Hello,

We supply floor-care machines to a large appliance maker, which sells them under its own name and reopens our price every year. For next season it wants a robot vacuum and mop with a station. After each run the station must charge the robot, empty its dust, and wash and dry its mops. The owner should only have to deal with water and dust now and then.

We expect 60,000 sets a year. Robot and station together should cost us no more than 150 euros to make, and we need room to give back a few per cent each year.

The robot has to get under furniture with 115 mm of clearance and between chair legs 400 mm apart. It should cross door sills of 18 mm. We want at least 0.25 m/s, and 90 minutes of normal cleaning on one charge.

The station stands against a wall in a kitchen or hall. It may take up to 480 mm of width, 520 mm of height with its lid shut, and 550 mm of depth with the robot parked. It should hold at least 2 litres of clean water, 2 litres of dirty water and 1.5 litres of dust. One courier carries the whole set up the stairs, so please keep it under 13 kg without water.

Supply is 230 V, and the rating is 1,000 W. It must take the mains lead we already stock, which ends in an IEC 60320 C17 connector and has no earth. The set has to pass IEC 60335-1 and 60335-2-2. Expect hair, grit, tap water and household floor cleaner, and children's fingers wherever something opens.

Parts that wear or fill up should come out without a workshop. Processes and suppliers are yours to propose.

Kind regards

## Design

**Getting a robot over its own washbasin**

The hardest demand is the depth of 550 mm. Under the parked robot I need a duct for dust and a tray for washing the mops, and that puts the floor under the pads about 41 mm up. On a level platform, the gap that the open lid needs to the wall takes 55 mm, the works behind the bay 104 mm, the robot from its rear rim to its caster 321 mm, and a slope of 15 degrees another 153 mm. That makes 633 mm, which is too deep. A slope of 20 degrees still makes 593 mm, and as I reckon on a robot of 3.2 kg, it would need 3.2 x 9.81 x sin 20 = 10.7 N of grip.

So the robot reverses up and parks on the slope itself, nose down at 7.5 degrees. The pads end up at the high end over the tray, and the lip at the front is only 1.2 mm high. A short nose of 15 degrees remains, which needs 8.2 N. A spring of 20 N pulls each wheel arm down through a horn of 28.5 mm on an arm of 59.9 mm, so with the arm up each tyre presses with at least 20 x 28.5 / 59.9 = 9.5 N. With a friction of 0.5 the pair holds 9.5 N. The wet pads drag as well, so the ramp gets studs and bars where the wheels run. The pads meet the ramp first and are pushed to the top of their stroke. Standing still they add at least 2 x 3.9 x 0.6 = 4.7 N, and 8.2 + 4.7 = 12.9 N is too much, so they must turn during the climb, which sheds most of that drag. No more than 9.5 - 8.2 = 1.3 N of it may remain. The pads also lift the tail, though: at the foot of the nose the arms hang about 12 mm down and each tyre presses with only about 9 N, so less than 1 N may remain there.

Above the bay stand two tanks with the dust bag between them. Tanks beside the bay would add over 100 mm a side to a robot 352 mm wide, against a limit of 480. Stacked, the station is 420 mm wide and 460 mm high.

**The dust goes out the way it came in**

The station could empty the bin through a door of its own, but that is one more seal to leak while cleaning. I use the roller's mouth instead. It parks over a port in the ramp with a rubber rim 0.5 mm higher than the robot's sole. A duct and a 36 mm pipe lead up to the bag, and a 900 W suction motor hangs under it.

The bin then needs air from behind. A poppet with a 1.7 N spring on a 22.7 mm opening stays shut to 1.7 / 405 mm² = about 4 kPa. The robot's 30 W fan should stay below that, and the station pulls about 20 kPa. A rubber curtain at the bin's inlet swings either way.

**Wheels, roller and mops**

A 370 can motor runs at 4,200 rpm. Three stages of 45 to 12 teeth give 52.7:1, so the 70 mm wheel turns at 80 rpm, or 0.29 m/s. Two stages would need a gear of about 87 teeth, 61 mm across, and the arm's case is 39 mm high. Rated torque is 7 mN m x 52.7 x 0.9³ = 0.27 N m, and the nose asks 8.2 x 0.035 / 2 = 0.14 N m. The driver caps the peak at 0.6 N m. That puts 600 / 15.75 = 38 N on the last gear's teeth, or 38 / (4.3 x 0.7 x 0.3) = 42 MPa. It is high for nylon, so a jam must be short. The axle runs in two plain bushes. The arm drops 28 mm, and a switch reports a lifted robot near the end of that drop.

The roller sits on a deck that floats by about 5 mm. Its motor runs at 12,000 rpm and is geared 10:1. The price decides the gears: one compound gear serves in five places and one pinion in three.

For mopping I weighed a dragged cloth against two turning discs. The discs scrub themselves clean in the tray, which a cloth cannot do. They are 126 mm across and 128 mm apart, so a 2 mm strip between them stays unwiped. Each pad slides 7 mm against a spring of 2.3 to 3.9 N. At 3.9 N, with a friction of 0.6 at a mean radius of 44 mm, it takes 0.10 N m, and the gearmotor gives 0.2. A driven lift would keep wet pads off carpets, but it means another drive and sensor, and I leave it out for the price.

**Parking within a few millimetres**

An infrared beacon steers the robot in, guide rollers keep its rim from straying more than about 10 mm sideways, and a 2.5 mm ridge ahead of each tyre stops the robot rolling out. Two sprung leaves, 48 mm apart, press on nickelled contacts. The ramp hangs on two pegs 340 mm apart. Two round holes would bind when the mouldings vary, so the right one is a slot 9.6 mm long. Both wheels at peak push 2 x 0.6 / 0.035 = 34 N. On the slotted tongue alone that is 34 / (2 x 3.2 x 2.5) = 2.1 MPa.

**Materials and moulds**

At 60,000 a year nearly every shell is injection moulded. That asks for even walls of 2 to 3 mm, half a degree to one degree of draft, and tall bosses cored out. The station's shells near the mains are flame-retardant ABS, the robot's chassis and battery cover flame-retardant PC-ABS. The suction motor's housing is glass-filled nylon. Straight parts need no mould: the riser is sawn from pipe, the roller and its lip from extruded profile. Contacts are stamped and axles cold headed. Both tanks come from one mould in two colours.

Lidar, battery, fans, pumps, dryer, gearmotors and power supply are bought. The supply gives 90 W and draws about 100 W with its losses, so with the suction motor the station takes about 1,000 W.

**Water, mains and wires**

Hoses run from the tanks down to pumps behind the bay. Screws enter the deck from below, so the tank wells have no screw holes. Mains wires go from a C18 inlet to the supply and relay above the bay's roof. In the robot the leads run round the wheel housings to one board above the battery. The grille over the suction motor has 7 mm holes to keep fingers out.

**Building and opening it**

The wheel modules, roller deck, mop drives and bin go into the chassis from above, then the board and top cover. Bumper, battery, roller and brushes follow from outside. The station grows upwards from its base, and the rear cover closes it. Tanks, bag, tray and ramp lift out by hand. The roller's guard unclips, the mop discs hold by magnets, a side brush has one screw and the battery cover four.

**Check against the brief**

Three changes aren't in the model below yet: sill clearance, an outside exhaust filter and closer guide rollers. All hold up its release.

- Furniture at 115 mm: met, 101 mm. The turret has no bump switch, so a gap between 84 and 101 mm can wedge it; the control must back out when the lidar shows no headway, which is still to be tried.
- Chair legs at 400 mm: met, 352 mm across the body.
- Sill of 18 mm: missed. The bumper's strip hangs 17 mm above the floor and its tongues 13.8 mm, and I expect the skids to manage about 12 mm. Strip, tongues and the chassis's front edge, which lies at 16 mm, must clear 18 mm and the skids climb it; their shape has to be worked out and tried, and may cost some of the 14 mm left under furniture.
- 0.25 m/s: met at rated speed, 0.29 m/s.
- 90 minutes: to be tested. 14.4 V x 5.2 Ah = 75 Wh allows an average of 50 W, and the fan alone takes 30 W at full power.
- Station size: met, 420 wide, 460 high and 475 + 55 = about 530 deep with the robot, its brushes and the gap to the wall. The open lid reaches about 695 mm and leans 51 mm behind the rear face. Close to the wall it would stand about upright, and a knock could drop it on a child's fingers, so two hollow spacers, moulded with the rear cover, keep 55 mm free.
- Water: met. Each tank holds 3.1 litres to the brim and at least 2.3 within its level sensor's range.
- Dust: met, about 1.8 litres in the bag.
- Mass under 13 kg: met by estimate, 11.2 kg. Carton and lead may add 1.8 kg, and must be weighed.
- 230 V and the C17 lead: met. 1,000 W: to be tested, as nothing is spare when the supply and the suction motor both run at full load.
- Worn or full parts out without a workshop: met for tanks, bag, roller, brushes, mops and battery. Missed for the exhaust filter, which lies in the suction motor's housing under the deck. It must move into a frame outside the rear cover's exhaust slots, and the air's way there has to be sealed.
- Charging, emptying, washing and drying: to be tested. A full charge takes at least 5.2 / 2 = 2.6 hours.
- Hair, grit, water and cleaner: to be tested. Cleaner can crack strained ABS, so the tank latches must be soaked in it.
- IEC 60335: to be tested, with children's fingers at every opening.
- 150 euros: not costed. Suppliers' quotes must show it, with your yearly few per cent. Shared gears and tank moulds, brushed motors and sprung mops serve it.

Other weak spots: wet grip on the ramp's nose needs a test, with the pads turning. So does parking, because the port's seal starts to open at one end when the robot stands more than about 2.5 mm to the side. The guide rollers allow 10 mm, so they must move closer to the rim. Wet pads must come off before carpets are cleaned, which asks more of the owner than water and dust. That stays open: it needs the driven lift or your consent, which isn't in yet. The side brushes stop about 13 mm short of a square corner. Several two-pin sockets on the robot's board are alike, so the leads need checking at the end of the line.

design.py (build123d, millimetres) builds the pieces and their assembly, and ends with product, the parts list, where each made piece names the folder of its shop programs. Its other words: bodies: what moves as one, the first standing still; joins: how the copies of a body hold; joints: a tree, each at 0 in the pose drawn; stops: copies that meet at the end of a range; couples: gears, screws, belts and cables; followers: pushed along until they touch; springs: their two ends; cables: drawn only; order: each copy with the way it comes from, and how far; show: about six seconds of the product at work; bends: pressed aside as the other moves; yearly: how many are made in a year; spec: the ratings, loads, sizes and flows of such a product; drives: what moves each axis. Part 1 of 4:

FILE: design.py
"""Robot vacuum and mop, docked in its washing and emptying station."""

from functools import cache
from math import acos, atan2, copysign, cos, degrees, dist, hypot, pi, radians, sin, sqrt, tan

from build123d import *


# ---------------------------------------------------------------- Robot sizes
# The robot's origin lies on the floor under its centre; it drives toward -y.
RADIUS, WALL = 175, 2
BELLY, FLOOR, CHASSIS_RIM = 16, 18.5, 24  # underside, top of the floor, top of its rim
UNDER, DECK, TOP = 80, 82, 84  # underside and top of the cover, top of the panels
PANEL_R, FRONT_R = 167.3, 158.5  # top panels; the cover's deck behind the bumper
DISH_R, DISH_Y = 168, 4.5  # the chassis floor stands back from the bumper
BUMPER_END, REAR_START, REAR_SKIRT = 12, 18, 21
BUMPER_R, BUMPER_LOW, BUMPER_TRAVEL = 176, 19, 4
STRIP_R, STRIP_Y, SIDE_PLAY = 169.2, 0.6, 0.4  # the bumper strip's inner edge, and its play on the pegs
BUMPER_RIB, BUMPER_RIB_ANGLE, BUMPER_RIB_RUN_OUT, WINDOW_BEVEL = (25, 32), 65, 25, 1
BUMPER_BOSS_R, BUMPER_BOSS_TOP, BUMPER_BOSS_ANGLES = 171.6, 25.8, (-64, -17, 17, 64)
FRONT_WINDOW, FRONT_WINDOW_Z = (43, 16), 60
SIDE_WINDOW, SIDE_WINDOW_Z, SIDE_WINDOW_ANGLE = (12, 35), 51, 76
SPRING_X, SPRING_Y, SPRING_Z = 58, (-160, -144), 28  # bumper springs
FLAG_X, FLAG_SWITCH_Y = 74, -137  # the bumper's flags cut their light barriers at half travel
GUIDE_PEG = (77, -139)  # pegs that guide and stop the bumper
TURRET_Y, TURRET_D, TURRET_TOP, TURRET_RING = -60, 72, 101, (82, 102)
TURRET_CAP_H, TURRET_BOSS_R, SOCKET_Z = 6.5, 46, 74
BUTTON_D, BUTTONS = 14, [(-27.5, -135), (0, -138), (27.5, -135)]
LID_PIVOT, LID_ARM_X, LID_OPENS = (-68, 79.5), 110, 102
LID_ARM_HALF, LID_PIN, LID_STOP, LID_MAGNET = 6, 4.6, -8, (95, 118)
LID_PIN_END, LID_PLAY = LID_ARM_HALF + 2.8, {-1: 0.2, 1: 0.8}  # the left hinge sets the lid sideways, the right one floats

WHEEL_D, WHEEL_W, TRACK, HUB_D = 70, 18, 230, 58
MODULE, PINION, GEAR, ROLLER_GEAR, SHIFT, BACKLASH = 0.7, 12, 45, 32, 0.3, 0.12
STAGE = MODULE * (PINION + GEAR) / 2  # from one gear to the next
ARM = 3 * STAGE  # from the wheel arm's pivot to the axle
AXLE_Z, ARM_X, ARM_DROP = WHEEL_D / 2, 125, 28
CASE_R, NOSE_R, CASE_DEPTH = 19.5, 14, 18
CASE_SCREWS = [(k * STAGE, v) for k in (1.5, 2.5) for v in (-17.3, 17.3)]
HORN, HORN_R, HORN_Z, HORN_FINGER = (-12, 28.5), 3.6, (6.5, 9.5), (-11, 23)  # the spring hooks into the horn's eye
SPRING_POST, PEG_D = (ARM_X + sum(HORN_Z) / 2, 33), 5
WHEEL_BOX, WHEEL_ROOF = (102, 150, -79, 39), AXLE_Z + 20.3
HOUSING_EARS = [(103, -85), (156, 10), (135, 45)]
DROP_SWITCH, DROP_SWITCH_Z, DROP_STROKE = (143.5, -49.4), 5.2, 2  # the horn's finger reaches it in the last 3 mm of the wheel's drop
MOTOR_D, MOTOR_L, MOTOR_HOLES = 24.4, 31, 17  # a 370 can motor

ROLLER_Y, ROLLER_Z, ROLLER_D, ROLLER_L, SPINDLE = -6, 19, 40, 152, 5  # the vanes wipe the floor by 1 mm
TUNNEL_R, TUNNEL_X, TUNNEL_LOW = 22.5, 82, 6
DECK_PIVOT, DECK_ARM_X, DECK_FLOAT = (-54, 26), 60, 6.2
ROLLER_DRIVE_ANGLE, ROLLER_STAGE = 115, MODULE * (PINION + ROLLER_GEAR) / 2
ROLLER_EARS, GUARD_HOOK_X, GUARD_STOP_X = (-26, 26), 45, 74
GUARD_NOSE, SKID_X, LIP_Y = (-58, 13.3), 25, 11  # skids and the guard's nose lift the body over a sill; a lip trails the roller
CASTER_Y, CASTER_TRAIL, CASTER_D, CASTER_ROOF = -140, 6, 24, 28.5
BRUSH, BRUSH_R, BRUSH_ANGLES = (108, -106), 85, {1: 24, -1: 28}
BRUSH_MOTOR_X, BRUSH_MOTOR_TURN, BRUSH_SCREWS = -20, 17.5, [(-17, -7), (-17, 7)]
MOP, MOP_D, MOP_PAD, MOP_PRESS, MOP_FLOAT = (64, 94), 126, 4, 1, 7  # each pad hangs 1 mm under the wheels and rises against a spring
MOP_SLEEVE, MOP_HEX, MOP_SEAT, COLLAR = (15, 46), 6, (20.5, 37), 4  # the gearmotor's hollow output, the spindle in it, the spring's two seats
MOP_SCREWS = [(x, y) for x in (-9, 24) for y in (-9, 9)]
BATTERY, BATTERY_Y = (135, 38, 38), -94.5
BATTERY_SCREWS = [(x, y) for x in (-50, 50) for y in (-120.5, -68.5)]
BIN, BIN_TOP = (-84, 84, 27, 74), 77
INLET, BIN_INLET, FILTER = (-25, 25, 22, 37), (-25, 25, 26, 41), (-42, 42, 32, 68)  # the deck's mouth floats from 4 under the bin's to 4 over it
SNOUT_Y, FRAME_Y, FRAME_HALF = 17.5, (23, 25), 35  # the bellows lies between the deck's snout and a frame in the bin's well
BIN_VALVE, BIN_VALVE_D, BIN_VALVE_LIFT, BIN_CATCH_X = (63, 50), 26, 4.5, 55  # lets air in while the station empties the bin
FAN_Y, FAN_Z, FAN_SCREWS = 125, 38, [(-38.5, 129), (38.5, 129), (27, 152)]
CONTACT_X, CONTACT_Y, CONTACT_Z = 24, 173.5, 27  # charging contacts
BOARD_Z, BOARD_SCREWS = 60, [(-28, -123), (28, -123), (-78, -77), (78, -77)]
COVER_POSTS = [(s * x, y) for x, y in ((89, -86), (104, 52), (75, 135)) for s in (-1, 1)]
PANEL_BOSSES = [(s * x, y) for x, y in ((92, -112), (66, -68)) for s in (-1, 1)]
CLIFFS = [(s * x, y, s * turn) for x, y, turn in ((41, -150.5, 15), (126, -92, 52), (143, 60, 180)) for s in (-1, 1)]  # ahead of the caster, ahead of the wheels, behind them
EYE_POSTS, SPEAKER = [(-27, -157), (27, -157)], (120, 67)

# -------------------------------------------------------------- Station sizes
# y = 0 is the face round the bay's mouth.
HALF, FRONT, REAR, HEIGHT = 210, -42, 210, 460
FRONT_CORNER, REAR_CORNER = 24, 22
SKIN, INNER, SEAM = 3, 2.5, 0.3  # outer panels, inner mouldings, gap between panels
RIM, PANEL_LOW = HEIGHT - 4, 1
MOUTH_HALF, MOUTH_TOP, MOUTH_CORNER, BAY_SEAM = 193, 146, 14, 87
BAY_BACK, BAY_CORNER = 106, 45
BAY_BUFFER = (34, 53)
SCOOP_R, SCOOP_ANGLE = 45, 50
DISPLAY, BEZEL_D, SCREEN = (-142, 398), 80, (52, 39)
KEYS, KEY_STRIP, KEY_PITCH = (124, 391), (87, 20), 21.5
INSERT = (63, 157, 42, 80)
RAMP_SLOPE, RAMP_FRONT, RAMP_HALF, RAMP_CORNER = 7.5, -237, (199, 206.5), 48
RAMP_LIP, RAMP_KNEE, CASTER_LAND = 1.2, -195, (-222, 14)  # the wheels climb a long, flat nose; the docked caster stands on a land in its middle
WEDGE_X, WEDGE_FRONT, WEDGE_TOP, WEDGE_KNEE = 189, (-104, 39), 57, -10
RAMP_PAD = (-68, -18, 11, 37)
GRIP_X, GRIP_Y = range(92, 170, 15), range(-212, -120, 16)
DOCK_Y, DOCK_Z, DOCK_TRAVEL = -74, 28.5, 420  # the robot's origin when docked
BASE_Z, BASE_TOP = 5, 7.5
DUCT_HALF, DUCT_TOP, PORT, RISER_Y, RISER_D = 32, 20.5, (-32, 32, -91, -69), 175, 36
DUCT_SCREWS = [(x, y) for x in (-40, 40) for y in (-62, 96, 150)]
RAMP_PEG, TRAY = (170, -10), (-137, 137, -46, 88)
RAMP_HOLE, RAMP_FLOAT = 6.6, 1.5  # the left peg locates the ramp in a round hole; the right one floats either way in a slot
SUMP, STRAINER, STRAINER_D, TRAY_SINK, TROUGH = (-128, -70, 36, BAY_BACK + 1), (-100, 62), 36, 0.5, 8
BAY_POSTS = [(s * x, y) for x, y in ((188, 103), (47, 130)) for s in (-1, 1)]
DECK_POSTS, DECK_SEAT = [(s * 151, y) for y in (12, 84) for s in (-1, 1)], 243  # screwed from below, so that the wells' floors stay closed
GUIDE_X, GUIDE_Y, GUIDE_SCREW = 168, 17, 13
TANK_WELL, TANK_FLOOR, TANK_PORT_Y = (72, 198, -24, 184), 255, 150
TANK_SHOULDER, TANK_TOP = 405, 452
TANK_LATCH, TANK_LUG_Z, TANK_MAGNET = 11, 390, (0, 30)  # half a lug's width, its underside
REED_OFFSET = 6  # the tank's magnet stands over one blade of its reed switch
BAG_WELL, BAG_LEDGE, BAG_FLOOR = (-62, 62, -28, 154), 446, 300
FILTER_SEAT, BAG_GRID, BAG_SENSOR, RAIL_TOP = BAG_FLOOR + 4, (50, 75, 314), (0, 0), 435
BAG_SEAL, BAG_PANEL, LID_MARKS = 3, (-36, 36, -4, 130), [(100, -27), (190, 112)]
ALCOVE, ALCOVE_FLOOR, BAG_INLET_Z = (-24, 24, 140, 197), 385, 415
DUST_FAN_Y, DUST_FAN_EARS = 63, [(x, y) for x in (-40, 40) for y in (11, 115)]
HINGE_X, HINGE, HINGE_HALF, LUG_HALF, LID_SWING = 137, (205.5, 451.5), 15, 5.5, 101
BAY_SCREW, STAND_OFF_Z, TONGUE, TONGUE_X = (55, 62), 350, 5, (204.4, 206.2)  # the side panels' tongues lie behind the front panel and the rear cover
FRONT_SCREWS = [(64.6, 428, -30), (172, 244, -23)]  # x, z and the face of the deck's tab; driven from the back
BROW_SCREW, REAR_SCREW, REAR_TOP_SCREW = (100, 222), (110, 12), (70, 438)
WALL_SPACER, WALL_GAP = (140, 400), 55  # the open lid leans 51 mm behind the rear cover
NOZZLE, RINSE_MOUTH, DRAIN_MOUTH = (108, 66), (77, 57), (96.5, 52)  # mouths: y, z
PUMP_PORTS, DRYER_X, STAND, DRYER_DUCT = 14, 75, 16, (-88, 92, 21.5, 41.5)
LEAF_Z, BEACON_Z, MAINS, MAINS_EARS = 51, 60, (-75, 45), [(-18, 0), (18, 0)]
DOCK_STOP, CHOCK = (48, 92.6), (-13, 2.5)  # ribs behind the docked robot, ridges ahead of its tyres
CONTROL_BOARD, SUPPLY, RELAY = (-103, 54), (100, 54), (0, 25)
ROOF = MOUTH_TOP + INNER
ROBOT = Location((0, DOCK_Y, DOCK_Z), (RAMP_SLOPE, 0, 0))

# Thread-forming screws: (boss, pilot hole, clearance hole)
SMALL, LARGE, PILOT_DEPTH = (6, 2.3, 3.2), (7, 2.8, 3.9), 8.6
SIDES = {1: "right", -1: "left"}  # as seen from the front


# ------------------------------------------------- Outlines and drafted features
def outline(*corners):
    """A closed outline through corners (u, v) or (u, v, radius), anticlockwise. Calling it with a distance grows it."""

    def edges(grow=0):
        arcs = []
        for a, b, c in zip((corners[-1], *corners), corners, (*corners[1:], corners[0])):
            into, out = (Vector(q[0] - p[0], q[1] - p[1]).normalized() for p, q in ((a, b), (b, c)))
            turn = atan2(into.cross(out).Z, into.dot(out))
            away = (Vector(into.Y, -into.X) + Vector(out.Y, -out.X)).normalized()
            at = Vector(b[0], b[1]) + away * (grow / cos(turn / 2))
            r = b[2] + grow * (1 if turn > 0 else -1) if len(b) > 2 and b[2] else 0
            leg, sag = r * abs(tan(turn / 2)), r * (1 / cos(turn / 2) - 1) * (1 if turn > 0 else -1)
            arcs.append((at - into * leg, at - away * sag, at + out * leg))
        return linked(arcs)

    return edges


def belt(*circles):
    """The outline that a belt takes round circles (u, v, radius), anticlockwise."""

    def edges(grow=0):
        touch = [atan2(b[1] - a[1], b[0] - a[0]) - acos((a[2] - b[2]) / dist(a[:2], b[:2])) for a, b in zip(circles, (*circles[1:], circles[0]))]
        arcs = []
        for (u, v, r), start, end in zip(circles, (touch[-1], *touch), touch):
            arcs.append([Vector(u + (r + grow) * cos(t), v + (r + grow) * sin(t)) for t in (start, start + (end - start) % (2 * pi) / 2, end)])
        return linked(arcs)

    return edges


def linked(arcs):
    edges = []
    for arc, following in zip(arcs, (*arcs[1:], arcs[0])):
        edges += [e for e in (arc, (arc[2], following[0])) if (e[0] - e[-1]).length > 1e-6]
    return edges


def rect(u0, u1, v0, v1, r=0):
    (u0, u1), (v0, v1) = sorted((u0, u1)), sorted((v0, v1))
    return outline((u0, v0, r), (u1, v0, r), (u1, v1, r), (u0, v1, r))


def oblong(u, v, width, height):
    r = min(width, height) / 2
    return belt((u - width / 2 + r, v - height / 2 + r, r), (u + width / 2 - r, v + height / 2 - r, r))


def sketch(shape, grow=0, flip=1):
    runs = [[Vector(p.X, flip * p.Y) for p in run[::flip]] for run in shape(grow)[::flip]]
    wire = Wire([Edge.make_three_point_arc(*run) if len(run) == 3 else Edge.make_line(*run) for run in runs])
    return Face(wire)


ALONG = {"x": (Plane.YZ, 1), "y": (Plane.XZ, -1), "z": (Plane.XY, 1)}


def prism(shape, start, end, draft=0, along="z", grow=0):
    """The outline extruded from start to end; it narrows by the draft in degrees, or widens if that is negative."""
    plane, way = ALONG[along]
    start, end = way * start, way * end
    if draft < 0:
        start, end, draft, grow = end, start, -draft, grow + abs(end - start) * tan(radians(-draft))
    face, reach = sketch(shape, grow, 1 if end > start else -1), (0, 0, abs(end - start))
    solid = Solid.extrude_taper(face, reach, draft) if draft else Solid.extrude(face, reach)
    return solid.moved(plane.location * Location((0, 0, start), (0 if end > start else 180, 0, 0)))


def block(x0, x1, y0, y1, z0, z1, draft=0):
    return prism(rect(x0, x1, y0, y1), z0, z1, draft)


def rod(u, v, d, start, end, draft=0, along="z"):
    """A cylinder, or with draft a cone that has diameter d at its start."""
    plane, way = ALONG[along]
    length, seat = abs(end - start), Plane(plane.from_local_coords((u, v, way * start)), plane.x_dir, plane.z_dir * way * (end - start))
    return Solid.make_cone(d / 2, d / 2 - length * tan(radians(draft)), length, seat) if draft else Solid.make_cylinder(d / 2, length, seat)


def turned(*profile, at=(0, 0), sweep=360, start=0):
    """A profile of corners (r, z) or (r, z, radius) revolved about an upright axis."""
    return Solid.revolve(sketch(outline(*profile)).moved(Plane.XZ.location), sweep, Axis.Z).moved(Location((*at, 0), (0, 0, start)))


def put(*solids):
    add(list(solids))


def cut(*solids):
    add(list(solids), mode=Mode.SUBTRACT)


def trim(solid):
    add(solid, mode=Mode.INTERSECT)


def pilots(places, face, way, screw=SMALL, along="z", depth=PILOT_DEPTH):
    """Drafted holes for thread-forming screws, from face on in the direction of way."""
    cut(*[rod(u, v, screw[1] + 0.15, face, face + way * depth, 1, along) for u, v in places])


def bosses(places, root, face, screw=SMALL, wall=0, along="z", depth=PILOT_DEPTH):
    """Screw bosses from root to face, with pilot holes. Tall ones are cored out through the wall that they stand on."""
    way = 1 if face > root else -1
    put(*[rod(u, v, screw[0] + (1 if wall else 0), face, root, -1, along) for u, v in places])
    pilots(places, face, -way, screw, along, depth)
    if wall:
        cut(*[rod(u, v, screw[0] - 2, face - way * (PILOT_DEPTH + 1.6), root - way * wall, -1, along) for u, v in places])


def screw_towers(places, root, face, bore, screw, wall):
    """Hollow towers with a screw seat at the far end; the screw and its driver go in through the wall."""
    way = 1 if face > root else -1
    put(*[rod(x, y, bore + 3.6, face, root, -1) for x, y in places])
    cut(*[rod(x, y, bore, face - way * wall, root - way * INNER, -1) for x, y in places], *[rod(x, y, screw[2], face, face - way * wall) for x, y in places])


def holes(places, d, start, end, along="z"):
    cut(*[rod(u, v, d, start, end, 0, along) for u, v in places])


def on_rim(r, angle):
    """A place r from the robot's centre, angle degrees to the right of straight ahead."""
    return r * sin(radians(angle)), -r * cos(radians(angle))


def lean(height, draft=1):
    return height * tan(radians(draft))


def teeth(count, shift):
    """Involute teeth of 20 degrees, the first on +u; each flank is an arc through three points of the involute."""
    pitch = MODULE * count / 2
    base, tip, root = pitch * cos(radians(20)), pitch + MODULE * (0.95 + shift), pitch - MODULE * (1.25 - shift)
    involute = lambda r: tan(acos(base / r)) - acos(base / r)
    half = lambda r: (MODULE * (pi / 2 + 2 * shift * tan(radians(20))) - BACKLASH) / (2 * pitch) + involute(pitch) - involute(max(r, base))
    flank = [max(root, base), (max(root, base) + tip) / 2, tip]

    def edges(grow=0):
        arcs = []
        for k in range(count):
            point = lambda r, side: Vector(r + grow, 0).rotate(Axis.Z, degrees(2 * pi * k / count + side * (half(r) + grow / r)))
            foot = lambda side: [[point(root, side)] * 3] if root < base else []
            arcs += [*foot(-1), [point(r, -1) for r in flank], [point(r, 1) for r in flank[::-1]], *foot(1)]
        return linked(arcs)

    return edges


def hexagon(across_flats):
    r = across_flats / sqrt(3)
    return outline(*[(r * cos(k * pi / 3), r * sin(k * pi / 3)) for k in range(6)])


def square(side):
    return rect(-side / 2, side / 2, -side / 2, side / 2)


def ramp_z(y):
    """Height of the plane that the docked robot stands on."""
    return DOCK_Z + (y - DOCK_Y) * tan(radians(RAMP_SLOPE))


def below_ramp(by=0):
    return prism(outline((-260, -20), (260, -20), (260, ramp_z(260) - by), (-260, ramp_z(-260) - by)), -260, 260, along="x")


# ----------------------------------------------------------------- Robot body
TURRET_BOSSES = [(x, y + TURRET_Y) for x, y in (on_rim(TURRET_BOSS_R, a) for a in range(45, 360, 90))]
WALL_SENSOR_EARS = [on_rim(162.5, SIDE_WINDOW_ANGLE + a) for a in (-3.6, 3.6)]
BRUSH_MOTOR_SCREWS = [tuple(Vector(*BRUSH) + Vector(*at).rotate(Axis.Z, BRUSH_MOTOR_TURN))[:2] for at in BRUSH_SCREWS]
BATTERY_PLUG = (-14, -2, -96, -88)
CLIFF_EARS = [(x - 10 * sin(radians(turn)), y + 10 * cos(radians(turn))) for x, y, turn in CLIFFS]
PIVOT_CAP_SCREW = (DECK_ARM_X + 5.5, DECK_PIVOT[0] + 8)
DOCK_EYE_SCREW, CONTACT_SCREW_Y, CONTACT_SEAT = (0, 165), 166.5, FLOOR + 8


def both(places):
    return [(s * x, y) for x, y in places for s in (1, -1)]


def grille(at, pitch):
    """A hole in the middle and two rings round it."""
    return [at] + [(at[0] + x, at[1] + y) for ring in (1, 2) for x, y in (on_rim(ring * pitch, a) for a in range(0, 360, 60 // ring))]


def wheel_box(side=1):
    x0, x1, y0, y1 = WHEEL_BOX
    corners = [(x0, y0, 3.5), (x1, y0, 10), (x1, y1, 4), (x0, y1, 4)]
    return outline(*[(side * x, y, r) for x, y, r in corners][::side])


def pivot_seats(side=1):
    """The two half bores in which a wheel arm swings."""
    return [rod(-ARM, AXLE_Z, d, side * x0, side * x1, along="x") for d, x0, x1 in ((27.5, 100, 104.5), (8.3, 146, 152))]


@cache
def make_chassis():
    battery = rect(-BATTERY[0] / 2 - 1.7, BATTERY[0] / 2 + 1.7, BATTERY_Y - BATTERY[1] / 2 - 1.5, BATTERY_Y + BATTERY[1] / 2 + 1.5, 3)
    battery_roof = BELLY + BATTERY[2] + 0.3
    with BuildPart() as chassis:
        put(turned((0, BELLY), (DISH_R - 0.5, BELLY, 2), (DISH_R, CHASSIS_RIM), (0, CHASSIS_RIM), at=(0, DISH_Y)))
        put(*(rod(0, 0, 345, CHASSIS_RIM - WALL, CHASSIS_RIM) & block(-200, 200, REAR_START + 4, 200, 0, 40)).solids())  # closes the gap to the rear wall
        cut(rod(0, DISH_Y, 2 * (DISH_R - WALL), CHASSIS_RIM, FLOOR, 3))
        for s in SIDES:  # wheel wells
            put(prism(wheel_box(s), AXLE_Z, FLOOR, -1))
            cut(prism(wheel_box(s), AXLE_Z, FLOOR, 1, grow=-1.7), *pivot_seats(s))
            cut(prism(rect(s * (WHEEL_BOX[0] + 2.1), s * (WHEEL_BOX[1] - 2.1), -63, WHEEL_BOX[3] - 2.1, 2), BELLY, FLOOR))
        put(prism(battery, FLOOR, battery_roof + WALL, 1, grow=WALL), rod(0, CASTER_Y, 42.6, FLOOR, CASTER_ROOF + WALL, 1), rod(0, CASTER_Y, 10.4, CASTER_ROOF, 40, 1))
        cut(prism(battery, BELLY, battery_roof, 1), rod(0, CASTER_Y, 38.6, BELLY, CASTER_ROOF, 1), rod(0, CASTER_Y, 6.4, BELLY, 40))
        cut(prism(rect(*BATTERY_PLUG, 1), battery_roof, battery_roof + WALL, grow=1.5))
        put(prism(rect(*BIN, 6), FLOOR, UNDER - 1, 0.5, grow=3.2))  # bin well, open to the roller, the fan and the bin's valve
        cut(prism(rect(*BIN, 6), UNDER - 1, FLOOR, 0.5, grow=1.1))
        cut(block(-FRAME_HALF, FRAME_HALF, 20, 30, FLOOR, UNDER, -0.5), block(-48, BIN_VALVE[0] + BIN_VALVE_D / 2 + 2, 70, 80, FLOOR, UNDER, -0.5))
        put(*[block(s * (FRAME_HALF - 3), s * (FRAME_HALF + 2.4), FRAME_Y[0] - 1.5, FRAME_Y[1] + 1.6, FLOOR, BIN_INLET[3], 0.5) for s in SIDES])  # grooves for the bellows' frame
        cut(block(-FRAME_HALF, FRAME_HALF, FRAME_Y[0] - 0.05, FRAME_Y[1] + 0.05, FLOOR, UNDER, -0.5))
        put(*[block(x - 1.3, x + 1.3, 24.5, BIN[2] + lean(BIN_TOP - FLOOR, 0.5) - 0.15, FLOOR, 70, 0.5) for x in (-55, 55)])  # hold the bin against its gasket
        cut(prism(outline((-90, -38), (66, -38), (66, -42), (101, -42), (101, 23.7), (66, 23.7), (66, 21.5), (-90, 21.5)), BELLY, FLOOR))  # roller deck
        for s in SIDES:
            put(block(s * (DECK_ARM_X + 2), s * (DECK_ARM_X + 9), DECK_PIVOT[0] - 4.8, DECK_PIVOT[0] + 4.8, FLOOR, DECK_PIVOT[1] + 2.7, 1))
            cut(prism(oblong(DECK_PIVOT[0], DECK_PIVOT[1] + 5, 5.3, 15.3), s * DECK_ARM_X, s * (DECK_ARM_X + 10), along="x"))
            cut(block(s * (DECK_ARM_X + 4), s * (DECK_ARM_X + 7), DECK_PIVOT[0] - 2.6, DECK_PIVOT[0] + 2.6, FLOOR, DECK_PIVOT[1] + 3, -1))
            put(block(s * SPRING_X - 5.7, s * SPRING_X + 5.7, SPRING_Y[1] - 5, SPRING_Y[1] + 2.2, FLOOR, SPRING_Z + 4, 1))  # spring cradle
            cut(block(s * SPRING_X - 3.7, s * SPRING_X + 3.7, SPRING_Y[1] - 6, SPRING_Y[1] - 0.15, FLOOR, SPRING_Z + 4, -1))
            put(block(s * SPRING_X - 0.8, s * SPRING_X + 0.8, SPRING_Y[1] - 5, SPRING_Y[1] + 1, FLOOR, SPRING_Z - 3.6, 1))
        put(*[rod(x, y, 4, BELLY, BELLY - 2.6) for x, y in both([GUIDE_PEG])])
        bosses(both(HOUSING_EARS), FLOOR, AXLE_Z, wall=INNER)
        bosses(BOARD_SCREWS, FLOOR, BOARD_Z, wall=INNER)
        bosses(EYE_POSTS, FLOOR, FRONT_WINDOW_Z - 8, wall=INNER)
        bosses(both([PIVOT_CAP_SCREW]), FLOOR, DECK_PIVOT[1] + 2.7)
        bosses([*CLIFF_EARS, *both([*WALL_SENSOR_EARS, (FLAG_X, FLAG_SWITCH_Y + 8)])], FLOOR, FLOOR + 8)
        bosses([*both([(CONTACT_X, CONTACT_SCREW_Y)]), DOCK_EYE_SCREW], FLOOR, CONTACT_SEAT, depth=9.5)
        put(*[rod(x, y, 6.2, FLOOR, FLOOR + 8, 1) for x, y in BATTERY_SCREWS])
        pilots(BATTERY_SCREWS, BELLY, 1)
        screw_towers(COVER_POSTS, FLOOR, UNDER - 9, 6.4, SMALL, WALL)
        cut(*[Pos(x, y) * Rot(0, 0, turn) * block(-7.2, 7.2, -4.2, 4.2, BELLY, FLOOR) for x, y, turn in CLIFFS])
        skid = outline((GUARD_NOSE[0] - 13, BELLY), (GUARD_NOSE[0] - 2.4, GUARD_NOSE[1] - 0.8, 1), (GUARD_NOSE[0] - 1.8, BELLY))
        put(*[(prism(skid, x - 2, x + 2, along="x") & block(x - 1.1, x + 1.1, -80, -50, BELLY, 10, 1)).solid() for x in (-SKID_X, SKID_X)])
        holes(both([BRUSH]), 11, BELLY, FLOOR)
        holes(both([MOP]), 17.3, BELLY, FLOOR)
        holes([*both(BRUSH_MOTOR_SCREWS + [(MOP[0] + x, MOP[1] + y) for x, y in MOP_SCREWS]), *FAN_SCREWS], SMALL[2], BELLY, FLOOR)
        holes(grille(SPEAKER, 3.7), 2.6, BELLY, FLOOR)
    return chassis.part


VENT_X, VENT_Z = range(-60, 61, 24), range(42, 64, 5)  # exhaust slots


def cover_openings():
    """Under the front ledge, where the bumper is, and round the contacts and the docking eye."""
    return block(-200, 200, -200, REAR_START - 22, 72, 0, -0.5), block(-CONTACT_X - 9, CONTACT_X + 9, 165, 180, REAR_SKIRT, CONTACT_Z + 10, 1)


def lid_pin_seats():
    seat = oblong(LID_PIVOT[0], LID_PIVOT[1] + 5, LID_PIN + 0.3, LID_PIN + 10.3)
    return [prism(seat, s * (LID_ARM_X - LID_PIN_END - LID_PLAY[s]), s * (LID_ARM_X + LID_PIN_END + LID_PLAY[s]), along="x") for s in SIDES]


def cover_vents(end=180):
    return [prism(oblong(x, z, 20, 2.5), 150, end, along="y") for x in VENT_X for z in VENT_Z]


@cache
def make_top_cover():
    shoulder, inside, cheek = TOP - 0.5, RADIUS - WALL, [(FRONT_R - WALL, 77.5), (164.7, 77.5), (165.7, CHASSIS_RIM)]
    behind = block(-200, 200, REAR_START, 200, 0, 100, 0.5)
    ahead = prism(outline((-200, 0), (REAR_START + WALL, 0), (REAR_START + WALL + lean(100, 0.5), 100), (-200, 100)), -200, 200, along="x")
    with BuildPart() as cover:
        rear = turned((0, UNDER), (inside - 1, UNDER, 1.5), (inside + 0.2, REAR_SKIRT), (RADIUS + 0.2, REAR_SKIRT), (RADIUS - 1, shoulder, 3.5), (PANEL_R + 0.4, shoulder), (PANEL_R + 0.3, DECK), (0, DECK))
        front = turned((0, UNDER), (FRONT_R - WALL, UNDER), *cheek, (167.7, CHASSIS_RIM), (166.7, 79.5, 1), (FRONT_R, 79.5), (FRONT_R, DECK), (0, DECK))
        step = turned(*cheek, (inside + 1, CHASSIS_RIM), (inside - 0.3, UNDER + 1), (FRONT_R - WALL, UNDER + 1))  # from the cheeks behind the bumper out to the rear wall
        put(*(rear & behind).solids(), *(front & ahead).solids(), *(step & ahead & behind).solids())
        cut(rod(0, TURRET_Y, TURRET_RING[0] + 1, 70, 90), prism(rect(*BIN, 6), 70, 90, grow=1.2))
        put(*[rod(x, y, 10.2, UNDER, SOCKET_Z, 1) for x, y in TURRET_BOSSES], *[rod(x, y, 10.4, UNDER, SOCKET_Z - WALL, 1) for x, y in PANEL_BOSSES])
        cut(*[rod(x, y, 6.7, DECK, SOCKET_Z, 1) for x, y in TURRET_BOSSES + PANEL_BOSSES])
        holes(PANEL_BOSSES, SMALL[2], 70, DECK)
        put(*[rod(x, y, BUTTON_D + 6.6, UNDER, UNDER - 3, 2) for x, y in BUTTONS])
        cut(*[rod(x, y, BUTTON_D + 3, DECK, UNDER - 1, 1) for x, y in BUTTONS])
        holes(BUTTONS, 3.5, 70, DECK)
        cut(*cover_openings(), *cover_vents())
        bosses(COVER_POSTS, UNDER, UNDER - 9)
        for s in SIDES:  # two cheeks carry a hinge's pins, and the bridge between them is its stop
            x, (y, z), half = s * LID_ARM_X, LID_PIVOT, LID_ARM_HALF + LID_PLAY[s]
            put(block(x - half - 4.4, x + half + 4.4, y - 20, y + 45, UNDER, z + LID_STOP, 1))
            cut(*[block(x - half, x + half, y + u0, y + u1, z + LID_STOP, 90, -1) for u0, u1 in ((-17.5, 16), (24, 71))])
            cut(block(x - half - lean(4), x + half + lean(4), y + 15, y + 25, z + LID_STOP + 4, 90, -1))
        cut(*lid_pin_seats())
        put(*[rod(x, y, 10.6, UNDER, DECK - 5, 1) for x, y in both([LID_MAGNET])])
        cut(*[rod(x, y, d, DECK, DECK - depth) for x, y in both([LID_MAGNET]) for d, depth in ((7.8, 0.6), (6.1, 3.6))])
    return cover.part


def top_panel_blank():
    return turned((0, DECK), (PANEL_R, DECK), (PANEL_R, TOP - 0.5), (PANEL_R - 0.5, TOP), (0, TOP))


@cache
def make_front_top_panel():
    with BuildPart() as panel:
        put(top_panel_blank())
        trim(block(-200, 200, -200, TURRET_Y - 0.3, 0, 100))
        cut(rod(0, TURRET_Y, TURRET_RING[1] + 0.6, DECK, TOP))
        holes(BUTTONS, BUTTON_D + 0.6, DECK, TOP)
        bosses(PANEL_BOSSES, DECK, SOCKET_Z)
    return panel.part


@cache
def make_bin_lid():
    with BuildPart() as lid:
        put(top_panel_blank())
        trim(prism(outline((TURRET_Y + 1.5, DECK), (200, DECK), (200, TOP), (TURRET_Y + 0.3, TOP), (TURRET_Y + 0.3, DECK + 1.2)), -200, 200, along="x"))
        cut(rod(0, TURRET_Y, TURRET_RING[1] + 1, DECK, TOP))
        cut(prism(belt((-16, PANEL_R + 6, 10), (16, PANEL_R + 6, 10)), DECK, TOP))  # finger notch
    return lid.part


@cache
def make_lid_hinge():  # a goose neck about its pins, with a heel that meets the cover's bridge
    neck, seat = lambda r, a: (r * cos(radians(a)), r * sin(radians(a))), DECK - LID_PIVOT[1]
    opened = lambda u, v: neck(hypot(u, v), degrees(atan2(v, u)) - LID_OPENS)
    half, inner, outer = LID_ARM_HALF, 10.2, 15.7
    pad = outline((inner - 0.1, -0.5), (outer - 0.3, -3.5), (70, 0.9), (70, seat), (inner - 0.1, seat))
    arm = outline(opened(0, 2), opened(-1.2, -1.6), opened(17, -12.3), opened(19.4, LID_STOP), opened(12.5, LID_STOP), neck(outer - 1, -100), neck(inner + 0.5, -91))
    pockets = [belt((13, -0.3, 1.1), (36, 0.35, 0.55)), *[belt((*neck(13.1, a), 0.8), (*neck(13.1, a + 18), 0.8)) for a in (-99, -67, -35)]]
    with BuildPart() as hinge:
        put(turned((inner + 0.06, -half), (outer - 0.06, -half), (outer, 0), (outer - 0.06, half), (inner + 0.06, half), (inner, 0), sweep=133, start=-135))
        for s in SIDES:
            put(prism(pad, 0, s * half, 0.5), prism(arm, 0, s * half, 0.5), rod(0, 0, LID_PIN, 0, s * LID_PIN_END, 0.5))
            cut(rod(*opened(9, -3), 4, 0, s * half, -1), *[prism(pocket, s * 1.2, s * half, -1) for pocket in pockets])  # cored to an I section
    return hinge.part


@cache
def make_turret_base():
    r0, r1 = TURRET_RING[0] / 2, TURRET_RING[1] / 2
    with BuildPart() as base:
        put(turned((29.8, UNDER - 1), (r0 - 3, UNDER - 1), (r0 + 0.3, DECK), (r1, DECK), (r1, TOP, 0.4), (r0 - 0.5, TOP), (r0 - 3.8, UNDER + 1), (29.8, UNDER + 1)))
        with PolarLocations(0, 4):
            put(block(29.9, 34.15, -2, 2, UNDER + 1, TURRET_TOP - 2.5, 1))
        bosses([(x, y - TURRET_Y) for x, y in TURRET_BOSSES], DECK, SOCKET_Z)
    return base.part


@cache
def make_turret_cap():
    r, h = TURRET_D / 2, TURRET_CAP_H
    with BuildPart() as cap:
        put(turned((0, -2.5), (33.95, -2.5), (34.05, -h), (r, -h), (r - 0.1, 0, 0.6), (r - 1.3, 0), (r - 1.3, -0.5), (0, -0.5)))
    return cap.part


@cache
def make_turret_disc():
    with BuildPart() as disc:
        Cylinder(TURRET_D / 2 - 1.5, 0.5, align=(Align.CENTER, Align.CENTER, Align.MIN))
    return disc.part


BUTTON_STEM = BOARD_Z + 1.6 + 4.3  # where a button meets its switch


@cache
def make_button():
    r = BUTTON_D / 2
    with BuildPart() as button:
        put(turned((0, BUTTON_STEM), (1.35, BUTTON_STEM), (1.55, DECK - 0.2), (r - 1.6, DECK - 0.2), (r - 1.5, DECK - 1.5), (r + 1.1, DECK - 1.5), (r + 1.1, DECK - 0.4), (r, DECK - 0.4), (r, TOP - 0.3, 0.5), (0, TOP - 0.3)))
    return button.part


# --------------------------------------------------------------------- Bumper
BUMPER_BOSSES = [on_rim(BUMPER_BOSS_R, a) for a in BUMPER_BOSS_ANGLES]
SIDE_WINDOW_Y = on_rim(RADIUS, SIDE_WINDOW_ANGLE)[1]


def bumper_wall(inset):
    """The cone that lies inset inside the bumper's outer face."""
    return rod(0, 0, 2 * (BUMPER_R - inset), BUMPER_LOW, TOP, 0.6)


def front_window(grow, start=-150, draft=0):
    return prism(oblong(0, FRONT_WINDOW_Z, *FRONT_WINDOW), start, -180, draft, "y", grow)


def side_window(side, grow, start=160, draft=0):
    return prism(oblong(SIDE_WINDOW_Y, SIDE_WINDOW_Z, *SIDE_WINDOW), side * start, side * 180, draft, "x", grow)


@cache
def make_bumper():
    outer = lambda z: BUMPER_R - lean(z - BUMPER_LOW, 0.6)
    low, high = BUMPER_RIB
    with BuildPart() as bumper:
        put(turned((BUMPER_R - WALL, BUMPER_LOW), (BUMPER_R, BUMPER_LOW), (outer(83), 83, 3), (171.6, 83), (171.5, 81.7), (163, 81.7), (163, 80.1), (outer(79.7) - WALL, 79.7, 0.8)))
        trim(block(-200, 200, -200, BUMPER_END, BUMPER_LOW, 100, 0.6))
        rib = turned((175, low - 0.6), (BUMPER_R + 2, low + 0.8, 1), (BUMPER_R + 2, high - 0.8, 1), (175, high + 0.6), sweep=2 * BUMPER_RIB_ANGLE + 4, start=-92 - BUMPER_RIB_ANGLE)
        run_outs = [Rot(0, 0, s * BUMPER_RIB_ANGLE) * Pos(0, -BUMPER_R - 1) * Rot(0, 0, s * BUMPER_RIB_RUN_OUT) * block(-10, 10, -10, 0, low - 2, high + 2) for s in SIDES]
        put(*rib.cut(*run_outs).solids())
        cut(front_window(0, -172, -6), side_window(1, 0, 166, -3), side_window(-1, 0, 166, -3))
        skin = max(bumper.faces().filter_by(GeomType.CONE).sort_by(SortBy.AREA)[-2:], key=lambda face: face.bounding_box().size.X)
        chamfer([edge for rim in skin.inner_wires() if rim.center().Z > high for edge in rim.edges()], WINDOW_BEVEL)
        put(*[prism(belt((x, y, 2.8), (x * 1.012, y * 1.012, 2)), BUMPER_LOW, BUMPER_BOSS_TOP, -1) for x, y in BUMPER_BOSSES])
        pilots(BUMPER_BOSSES, BUMPER_LOW, 1)
        for s in SIDES:  # spring seats and switch flags
            put(rod(s * SPRING_X, SPRING_Z, 3.8, -165, SPRING_Y[0] + 4, 1, "y"), prism(rect(s * SPRING_X - 3.6, s * SPRING_X + 3.6, SPRING_Z - 1, SPRING_Z + 1), -165.6, SPRING_Y[0], 1, "y"))
            put(prism(rect(s * FLAG_X - 1.1, s * FLAG_X + 1.1, 30.5, 36.5), -158, FLAG_SWITCH_Y - BUMPER_TRAVEL / 2, 1, "y"))
    return bumper.part


@cache
def make_bumper_strip():
    low, under = BUMPER_LOW - WALL, BELLY - 0.2
    with BuildPart() as strip:
        put(turned((0, low), (174.4, low), (175, BUMPER_LOW - 0.6), (175, BUMPER_LOW), (0, BUMPER_LOW)))
        cut(rod(0, STRIP_Y, 2 * STRIP_R, low, BUMPER_LOW))
        trim(block(-200, 200, -200, BUMPER_END - 0.5, 0, 100))
        for s in SIDES:  # tongues under the chassis
            x, y = s * GUIDE_PEG[0], GUIDE_PEG[1]
            for tongue in (belt((x, y, 6), (x, y - 9.5, 6)), rect(s * 158, s * 171.5, -22, -2, 2)):
                put(*(prism(tongue, low, under - WALL, 1) - rod(0, STRIP_Y, 2 * STRIP_R, under, low)).solids())
            cut(prism(belt((x, y - SIDE_PLAY, 2 + SIDE_PLAY), (x, y - BUMPER_TRAVEL + SIDE_PLAY, 2 + SIDE_PLAY)), under - WALL, under))
        holes(BUMPER_BOSSES, SMALL[2], low, BUMPER_LOW)
    return strip.part


@cache
def make_front_lens():
    with BuildPart() as lens:
        put(*(front_window(2.5) & bumper_wall(WALL)).solids(), *(front_window(-0.1) & bumper_wall(1.2)).solids())
        cut(bumper_wall(WALL + 1.2))
    return lens.part


@cache
def make_right_lens():
    with BuildPart() as lens:
        put(*(side_window(1, 2.5) & bumper_wall(WALL)).solids(), *(side_window(1, -0.1) & bumper_wall(1.2)).solids())
        cut(bumper_wall(WALL + 1.2))
    return lens.part


def mirrored(make, about=Plane.YZ):
    with BuildPart() as other_hand:
        mirror(make(), about)
    return other_hand.part


@cache
def make_left_lens():
    return mirrored(make_right_lens)


# --------------------------------------------------------------- Wheel modules
# The arm's pieces lie on its pivot: u runs to the axle, v up, z outward. All
GEAR_PINS = [(STAGE, 0), (2 * STAGE, 0)]
GEAR_Z, GEAR_FACE, GEAR_LENGTH, OUTPUT_Z = (3, 7.7), 4, 9.5, (12.5, 16.8)
SHAFT_FLAT = 0.5  # the flat on a can motor's 2 mm shaft, from its axis


def arm_outline():
    slant = (CASE_R - NOSE_R) / STAGE

    def edges(grow=0):
        point = lambda u, r, a: Vector(u + (r + grow) * cos(a), (r + grow) * sin(a))
        a = acos(-slant)
        return linked([[point(u, r, t) for t in (t0, (t0 + t1) / 2, t1)] for u, r, t0, t1 in ((0, NOSE_R, a, 2 * pi - a), (STAGE, CASE_R, -a, -pi / 2), (ARM, CASE_R, -pi / 2, pi / 2), (STAGE, CASE_R, pi / 2, a))])

    return edges


HORN_KNEE, HORN_ROOT = (HORN[0] + HORN_R, HORN[1] - 4), (6, 8)  # the edge between them stops the dropped arm


def horn_outline():
    u, v = HORN
    return outline(HORN_ROOT, (*HORN_KNEE, 1), (u + HORN_R, v + HORN_R, 3.5), (u - HORN_R, v + HORN_R, 3.5), (u - HORN_R, v - 7, 6), (-9, 4))


@cache
def make_right_gear_case():
    with BuildPart() as case:
        put(prism(arm_outline(), 0, CASE_DEPTH, 1), rod(0, 0, 2 * NOSE_R, 0, -24, 1))
        put(prism(horn_outline(), *HORN_Z), rod(*HORN_FINGER, 4, HORN_Z[1], DROP_SWITCH[0] - ARM_X + 2.5, 1))
        put(*(prism(arm_outline(), HORN_Z[0], 0, 1, grow=0.5) & prism(horn_outline(), 0, HORN_Z[0])).solids())  # foot of the horn
        holes([HORN], 2.4, *HORN_Z)
        cut(prism(arm_outline(), WALL, CASE_DEPTH, -1, grow=-WALL - 0.3), rod(0, 0, MOTOR_D + 0.2, 0, -24, -0.5))
        put(*[rod(u, v, 6.2, 0, CASE_DEPTH, 1) for u, v in CASE_SCREWS], rod(ARM, 0, 12.4, WALL, 4, 1))
        put(*[rod(u, v, 6, WALL, z - 0.3, 1) for (u, v), z in zip(GEAR_PINS, GEAR_Z)])
        pilots(CASE_SCREWS, CASE_DEPTH, -1, depth=12)
        cut(*[rod(u, v, 3.04, 3.8, end, draft) for u, v in GEAR_PINS for end, draft in ((0.9, 0), (GEAR_Z[1], -1))])  # blind, as in the cover: the pins are captive
        holes([(0, -MOTOR_HOLES / 2), (0, MOTOR_HOLES / 2)], 3.2, 0, WALL)
        cut(rod(0, 0, 6.6, 0, WALL), rod(ARM, 0, 7.95, 0, 3), rod(ARM, 0, 7.95, 3, 4, -2))
    return case.part

@cache
def make_left_gear_case():
    return mirrored(make_right_gear_case, Plane.XZ)


@cache
def make_gear_cover():
    top = CASE_DEPTH + WALL
    with BuildPart() as cover:
        put(prism(arm_outline(), CASE_DEPTH, top, grow=-0.3), *[rod(u, v, 5.7, CASE_DEPTH, top) for u, v in CASE_SCREWS])
        put(rod(0, 0, 8.1, top, top + 5.5, 0.5), rod(0, 0, 12, top, top + 2.7, 1), rod(ARM, 0, 12.4, top, top + 2, 1))
        put(*[rod(u, v, 6, CASE_DEPTH, z + GEAR_LENGTH + 0.3, 1) for (u, v), z in zip(GEAR_PINS, GEAR_Z)])
        put(rod(0, 0, 7.4, CASE_DEPTH, 7.8, 1))  # keeps the pinion on its shaft
        cut(*[rod(u, v, 3.04, top - 3.8, end, draft) for u, v in GEAR_PINS for end, draft in ((top - 0.9, 0), (12, -1))])
        holes(CASE_SCREWS, SMALL[2], CASE_DEPTH, top)
        cut(rod(ARM, 0, 7.95, CASE_DEPTH, top + 1), rod(ARM, 0, 7.95, top + 1, top + 2, -2), rod(0, 0, 4.4, top + 3.7, 7.8, -1))
    return cover.part


@cache
def make_pinion():
    with BuildPart() as pinion:
        put(prism(teeth(PINION, SHIFT), 0, 4.5))
        holes([(0, 0)], 1.98, 0, 4.5)
        put(block(SHAFT_FLAT, 1.5, -1, 1, 0, 4.5))
    return pinion.part


@cache
def make_compound_gear():
    with BuildPart() as gear:
        put(prism(teeth(GEAR, -SHIFT), 0, GEAR_FACE), prism(teeth(PINION, SHIFT), GEAR_FACE, GEAR_LENGTH))
        cut(turned((3.6, 0), (13, 0), (12.8, 2), (3.8, 2)))
        cut(*[rod(0, 0, 3.15, GEAR_FACE, end, -1) for end in (0, GEAR_LENGTH)])
    return gear.part


OUTPUT_RECESS = 1  # the web lies back from both faces


@cache
def make_output_gear():
    face = OUTPUT_Z[1] - OUTPUT_Z[0]
    with BuildPart() as gear:
        put(prism(teeth(GEAR, -SHIFT), 0, face))
        cut(turned((5.5, 0), (12.8, 0), (12.6, OUTPUT_RECESS), (5.7, OUTPUT_RECESS)), turned((5.7, face - OUTPUT_RECESS), (12.6, face - OUTPUT_RECESS), (12.8, face), (5.5, face)))
        holes([(0, 0)], 5.9, 0, face)
    return gear.part


AXLE, AXLE_HEX, AXLE_TIP = (-15, 22), 5, -18
AXLE_PROFILE = [(0, -0.4), (2.98, -0.4), (2.98, 5.2), (3.5, 5.2), (3.5, OUTPUT_Z[0]), (2.98, OUTPUT_Z[0]), (2.98, AXLE[1] - 0.5), (2.5, AXLE[1]), (0, AXLE[1])]  # the collar runs against the inner bush


@cache
def make_wheel_axle():
    with BuildPart() as axle:
        put(turned(*AXLE_PROFILE), prism(hexagon(AXLE_HEX), AXLE[0], -0.4), rod(0, 0, AXLE_HEX - 0.05, AXLE[0], AXLE_TIP))
    return axle.part


@cache
def make_wheel():
    r, w = HUB_D / 2, WHEEL_W / 2
    with BuildPart() as wheel:
        put(turned((0, -5), (4.8, -5), (5, w - 3), (r - 2.3, w - 3), (r - 2, -w), (r - 0.2, -w), (r + 0.15, w), (r - 2, w), (r - 2.1, w - 1), (5.1, w - 1), (5, w + 0.6), (0, w + 0.6)))
        with PolarLocations(0, 6):
            put(block(4.5, r - 1.5, -0.75, 0.75, w - 3, -3, 0.5))
        cut(prism(hexagon(AXLE_HEX - 0.08), -5, -2), prism(hexagon(AXLE_HEX - 0.08), -2, w + 0.6, -0.6))
    return wheel.part


TREADS = 24


@cache
def make_tyre():
    r, w = HUB_D / 2, WHEEL_W / 2
    with BuildPart() as tyre:
        put(turned((r - 0.85, -w), (WHEEL_D / 2 - 0.2, -w, 1.2), (WHEEL_D / 2, 0), (WHEEL_D / 2 - 0.2, w, 1.2), (r - 0.5, w)))  # stretched over the rim
        for end, turn in ((w, 90), (-w, 270)):  # two staggered rows of blocks
            with PolarLocations(0, TREADS, start_angle=turn / TREADS):
                cut(block(WHEEL_D / 2 - 1.8, WHEEL_D / 2 + 1, -1.4, 1.4, end, 0, 1))
    return tyre.part


DROPPED_KNEE, DROPPED_ROOT = (Vector(*at).rotate(Axis.Z, -ARM_DROP) for at in (HORN_KNEE, HORN_ROOT))
HORN_STOP = DROPPED_KNEE.X + (DROPPED_ROOT - DROPPED_KNEE).X * (WHEEL_ROOF - AXLE_Z - DROPPED_KNEE.Y) / (DROPPED_ROOT - DROPPED_KNEE).Y  # the end of the horn's slot
DROP_SCREW = (DROP_SWITCH[0], DROP_SWITCH[1] + 11)


@cache
def make_right_wheel_housing():
    x0, x1, y0, y1 = WHEEL_BOX
    arch = lambda grow: prism(outline((-y1 - grow, 30), (y1 + grow, 30), (y1 + grow - 1, 74 + grow, 30 + grow), (1 - y1 - grow, 74 + grow, 30 + grow)), 90, 140, along="x")
    (switch_x, switch_y), (post_x, post_y), finger, roof = DROP_SWITCH, SPRING_POST, HORN_FINGER[0] - ARM, WHEEL_ROOF + WALL
    with BuildPart() as housing:
        put(prism(wheel_box(), AXLE_Z, WHEEL_ROOF + WALL, 1), *(arch(-0.01) & prism(rect(x0, 128.3, -y1 - 2, y1 + 2), AXLE_Z, 80, 1) & prism(wheel_box(), AXLE_Z, 80, 1)).solids())
        put(*[prism(belt((x, y, 4), (min(max(x, x0 + 5), x1 - 5), min(max(y, y0 + 5), y1 - 5), 4)), AXLE_Z, AXLE_Z + WALL) for x, y in HOUSING_EARS])
        cut(prism(wheel_box(), AXLE_Z, WHEEL_ROOF, 1, grow=-WALL), *(arch(-WALL) & prism(rect(x0, 128.3, -y1 - 2, y1 + 2), AXLE_Z, 80, 1, grow=-WALL) & prism(wheel_box(), AXLE_Z, 80, 1, grow=-WALL)).solids())
        cut(*pivot_seats(), block(post_x - 2, post_x + 2, HORN[0] - ARM - HORN_R - 0.7, HORN_STOP - ARM, WHEEL_ROOF, roof))
        cut(prism(rect(post_x - 1, switch_x + 3.1, finger - 2.6, finger + 7.5, 2), WHEEL_ROOF, roof))
        put(rod(*SPRING_POST, PEG_D, roof, UNDER - 0.6, 0.5), block(post_x - 0.9, post_x + 0.9, post_y - 12, post_y + 5, roof, roof + 2.2))  # the top cover keeps the spring's hook on
        put(*[block(switch_x + s * 3.3, switch_x + s * 4.6, switch_y - 4, switch_y + 5, roof, roof + 2) for s in SIDES])  # locate the switch
        bosses([DROP_SCREW], roof, WHEEL_ROOF + 10)
        holes(HOUSING_EARS, SMALL[2], AXLE_Z, AXLE_Z + WALL)
    return housing.part


@cache
def make_left_wheel_housing():
    return mirrored(make_right_wheel_housing)


# --------------------------------------------------------------------- Caster
@cache
def make_caster_fork():
    with BuildPart() as fork:
        put(rod(0, 0, 36, CASTER_ROOF - 2.5, CASTER_ROOF - 0.5), rod(0, 0, 11, CASTER_ROOF - 0.5, CASTER_ROOF), rod(0, 0, 6.15, CASTER_ROOF, 40.3, 0.8))
        cheek = prism(outline((-CASTER_TRAIL - 5.5, 8, 3.5), (-CASTER_TRAIL + 3, 8, 3), (3, 5, 2), (12.8, 13.5, 2), (13, 26), (-12.5, 26)), -15, 15, along="x")  # its leading edge is a skid
        put(*[solid for s in SIDES for solid in (cheek & block(s * 9.3, s * 12.2, -20, 20, 27, 0, 0.6)).solids()])
        put(*(turned((16.2, 15), (17.7, 15), (18, 26), (16, 26)) & block(-20, 20, 11, 30, 26, 10, 2)).solids())  # shield ahead of the wheel
        cut(rod(-CASTER_TRAIL, CASTER_D / 2, 3.02, -15, 15, along="x"))
        pilots([(0, 0)], 40.3, -1, depth=11)
    return fork.part


@cache
def make_caster_wheel():
    r = CASTER_D / 2
    with BuildPart() as wheel:
        with BuildSketch(Plane.XZ):
            with BuildLine():
                ThreePointArc((r - 3, -9), (r, 0), (r - 3, 9))
                Polyline((r - 3, 9), (r - 4.5, 9), (r - 4.7, 1.2), (3.8, 1.2), (3.6, 9), (1.75, 9), (1.6, 0), (1.75, -9), (3.6, -9), (3.8, -1.2), (r - 4.7, -1.2), (r - 4.5, -9), (r - 3, -9))
            make_face()
        revolve(axis=Axis.Z)
    return wheel.part


# ---------------------------------------------------------------- Roller deck
# Deck and guard lie in the robot's frame
DRIVE_WAY = (cos(radians(ROLLER_DRIVE_ANGLE)), sin(radians(ROLLER_DRIVE_ANGLE)))
ROLLER_PIN, ROLLER_MOTOR = ((r * DRIVE_WAY[0], r * DRIVE_WAY[1]) for r in (ROLLER_STAGE, ROLLER_STAGE + STAGE))
DRIVE_SCREWS = [(ROLLER_PIN[0] + 19.8 * cos(radians(a)), ROLLER_PIN[1] + 19.8 * sin(radians(a))) for a in (-12, 62, 168)]
DRIVE_DEPTH, BEARING_X = 13, -TUNNEL_X - 4.5


def drive_solid(start, end, draft=0, grow=0):
    pairs = ((0, 0, 14.3), (*ROLLER_PIN, 19.3)), ((*ROLLER_PIN, 19.29), (*ROLLER_MOTOR, 14))
    return [prism(belt(*pair), start, end, draft, grow=grow) for pair in pairs]


def tunnel(r, flare, y=ROLLER_Y, z=ROLLER_Z):
    """The roller chamber's section: a half circle on two legs."""
    return lambda grow=0: linked([[Vector(y + r, z), Vector(y, z + r), Vector(y - r, z)], [Vector(y - r - flare, z - 13)] * 3, [Vector(y + r + flare, z - 13)] * 3])


@cache
def make_roller_deck():
    x0, x1, z0, z1 = INLET
    y, z = DECK_PIVOT
    ridged = lambda x: prism(outline((x + 0.25, 0), (100, 0), (100, 50), (x + 0.35, 50), (x, ROLLER_Z)), -50, 50, along="y")  # drafted both ways from the parting
    with BuildPart() as deck:
        put(prism(tunnel(TUNNEL_R, -0.15), -TUNNEL_X, TUNNEL_X, along="x"), block(x0 - 2.3, x1 + 2.3, 0, SNOUT_Y, ROLLER_Z, z1 + WALL, 1))
        trim(ridged(-TUNNEL_X))
        put(*(prism(tunnel(9, -0.25), -100, 1 - TUNNEL_X, along="x") & ridged(BEARING_X - 2.2)).solids())  # bearing pocket
        put(*[rod(ROLLER_Y + u, ROLLER_Z, 6, TUNNEL_X - 10, TUNNEL_X, along="x") for u in ROLLER_EARS])
        put(*[block(TUNNEL_X - 10, TUNNEL_X, ROLLER_Y + u * 0.82, ROLLER_Y + u * 0.95, ROLLER_Z - 1.2, ROLLER_Z + 1.2) for u in ROLLER_EARS])
        for s in SIDES:
            put(block(s * DECK_ARM_X - 1.4, s * DECK_ARM_X + 1.4, y - 14, ROLLER_Y - 15, z - 6, z + 4, 0.5), rod(y, z, 5, s * DECK_ARM_X, s * (DECK_ARM_X + 8.5), along="x"))
            put(*[block(s * GUARD_HOOK_X - 5, s * GUARD_HOOK_X + 5, ROLLER_Y + v * 21, ROLLER_Y + v * 23.8, ROLLER_Z, ROLLER_Z + 1.5) for v in (-1, 1)])  # catches
            put(block(s * 54, s * 62, 15, 23.3, FLOOR, FLOOR + WALL))  # rests on the chassis
        cut(*(prism(tunnel(TUNNEL_R - WALL, 0.15), -100, 100, along="x") & block(-TUNNEL_X + 1.7, 100, -60, 60, TUNNEL_LOW, 60, 1)).solids())
        cut(*(prism(tunnel(6.55, 0.25), -100, 0, along="x") & block(BEARING_X - 0.3, BEARING_X + 5.6, -30, 30, TUNNEL_LOW, 30, 0.6)).solids(), prism(tunnel(4.6, 0.25), BEARING_X + 4, -75, along="x"))
        cut(prism(rect(*INLET, 2), SNOUT_Y, 0, 1, "y"))
        pilots([(ROLLER_Y + u, ROLLER_Z) for u in ROLLER_EARS], TUNNEL_X, -1, along="x")
    return deck.part


def under_guard(rise):
    """All that lies under the guard's sole and its sloping nose, raised by rise."""
    (y, z), heel, sole = GUARD_NOSE, ROLLER_Y - 26, TUNNEL_LOW - WALL
    return prism(outline((2 * y - heel, -30), (60, -30), (60, sole + rise), (heel, sole + rise), (2 * y - heel, 2 * z - sole + rise)), -120, 120, along="x")


@cache
def make_roller_guard():
    with BuildPart() as guard:
        put(*(prism(rect(BEARING_X - 2, TUNNEL_X - 0.3, GUARD_NOSE[0], ROLLER_Y + 26, 3), 0, BELLY) & under_guard(WALL)).solids())
        cut(under_guard(0), prism(rect(-78.5, 78.5, ROLLER_Y - 15.5, LIP_Y + 1, 1), 0, TUNNEL_LOW))
        put(block(BEARING_X + 1, BEARING_X + 4, ROLLER_Y - 4, ROLLER_Y + 4, TUNNEL_LOW, ROLLER_Z - 6.55, 1))  # holds the bearing up
        for s in SIDES:  # stops behind the deck's rear wall keep the front hooks on their catches when the robot reverses
            put(block(s * GUARD_STOP_X - 4, s * GUARD_STOP_X + 4, ROLLER_Y + TUNNEL_R, ROLLER_Y + TUNNEL_R + 1.4, TUNNEL_LOW, TUNNEL_LOW + 1.5, 8))
        for v in (-1, 1):
            hook = [(24.15, TUNNEL_LOW), (25.6, TUNNEL_LOW), (25.3, ROLLER_Z + 4.5), (24.5, ROLLER_Z + 4.5), (23.2, ROLLER_Z + 2.4), (23.2, ROLLER_Z + 1.55), (24, ROLLER_Z + 1.55)]  # pressed aside by hand to open
            for x in (-GUARD_HOOK_X, GUARD_HOOK_X):
                put(*(prism(outline(*[(ROLLER_Y + v * u, z) for u, z in hook][::v]), x - 5, x + 5, along="x") & block(x - 4, x + 4, -50, 50, TUNNEL_LOW, 30, 1)).solids())
                cut(block(x - 4.2, x + 4.2, ROLLER_Y + v * 22.4, ROLLER_Y + v * 24.15, 0, TUNNEL_LOW))
    return guard.part


LIP_SECTION = [(LIP_Y, 0.2), (LIP_Y + 1, 0.2), (LIP_Y + 1, TUNNEL_LOW), (LIP_Y + 3.3, TUNNEL_LOW), (LIP_Y + 3.3, TUNNEL_LOW + 1), (LIP_Y, TUNNEL_LOW + 1)]
DRIVE_BEARING = -2.5  # a 6801 carries the roller's gear


@cache
def make_roller_lip():
    with BuildPart() as lip:
        put(prism(outline(*LIP_SECTION), -ROLLER_L / 2, ROLLER_L / 2, along="x"))
    return lip.part
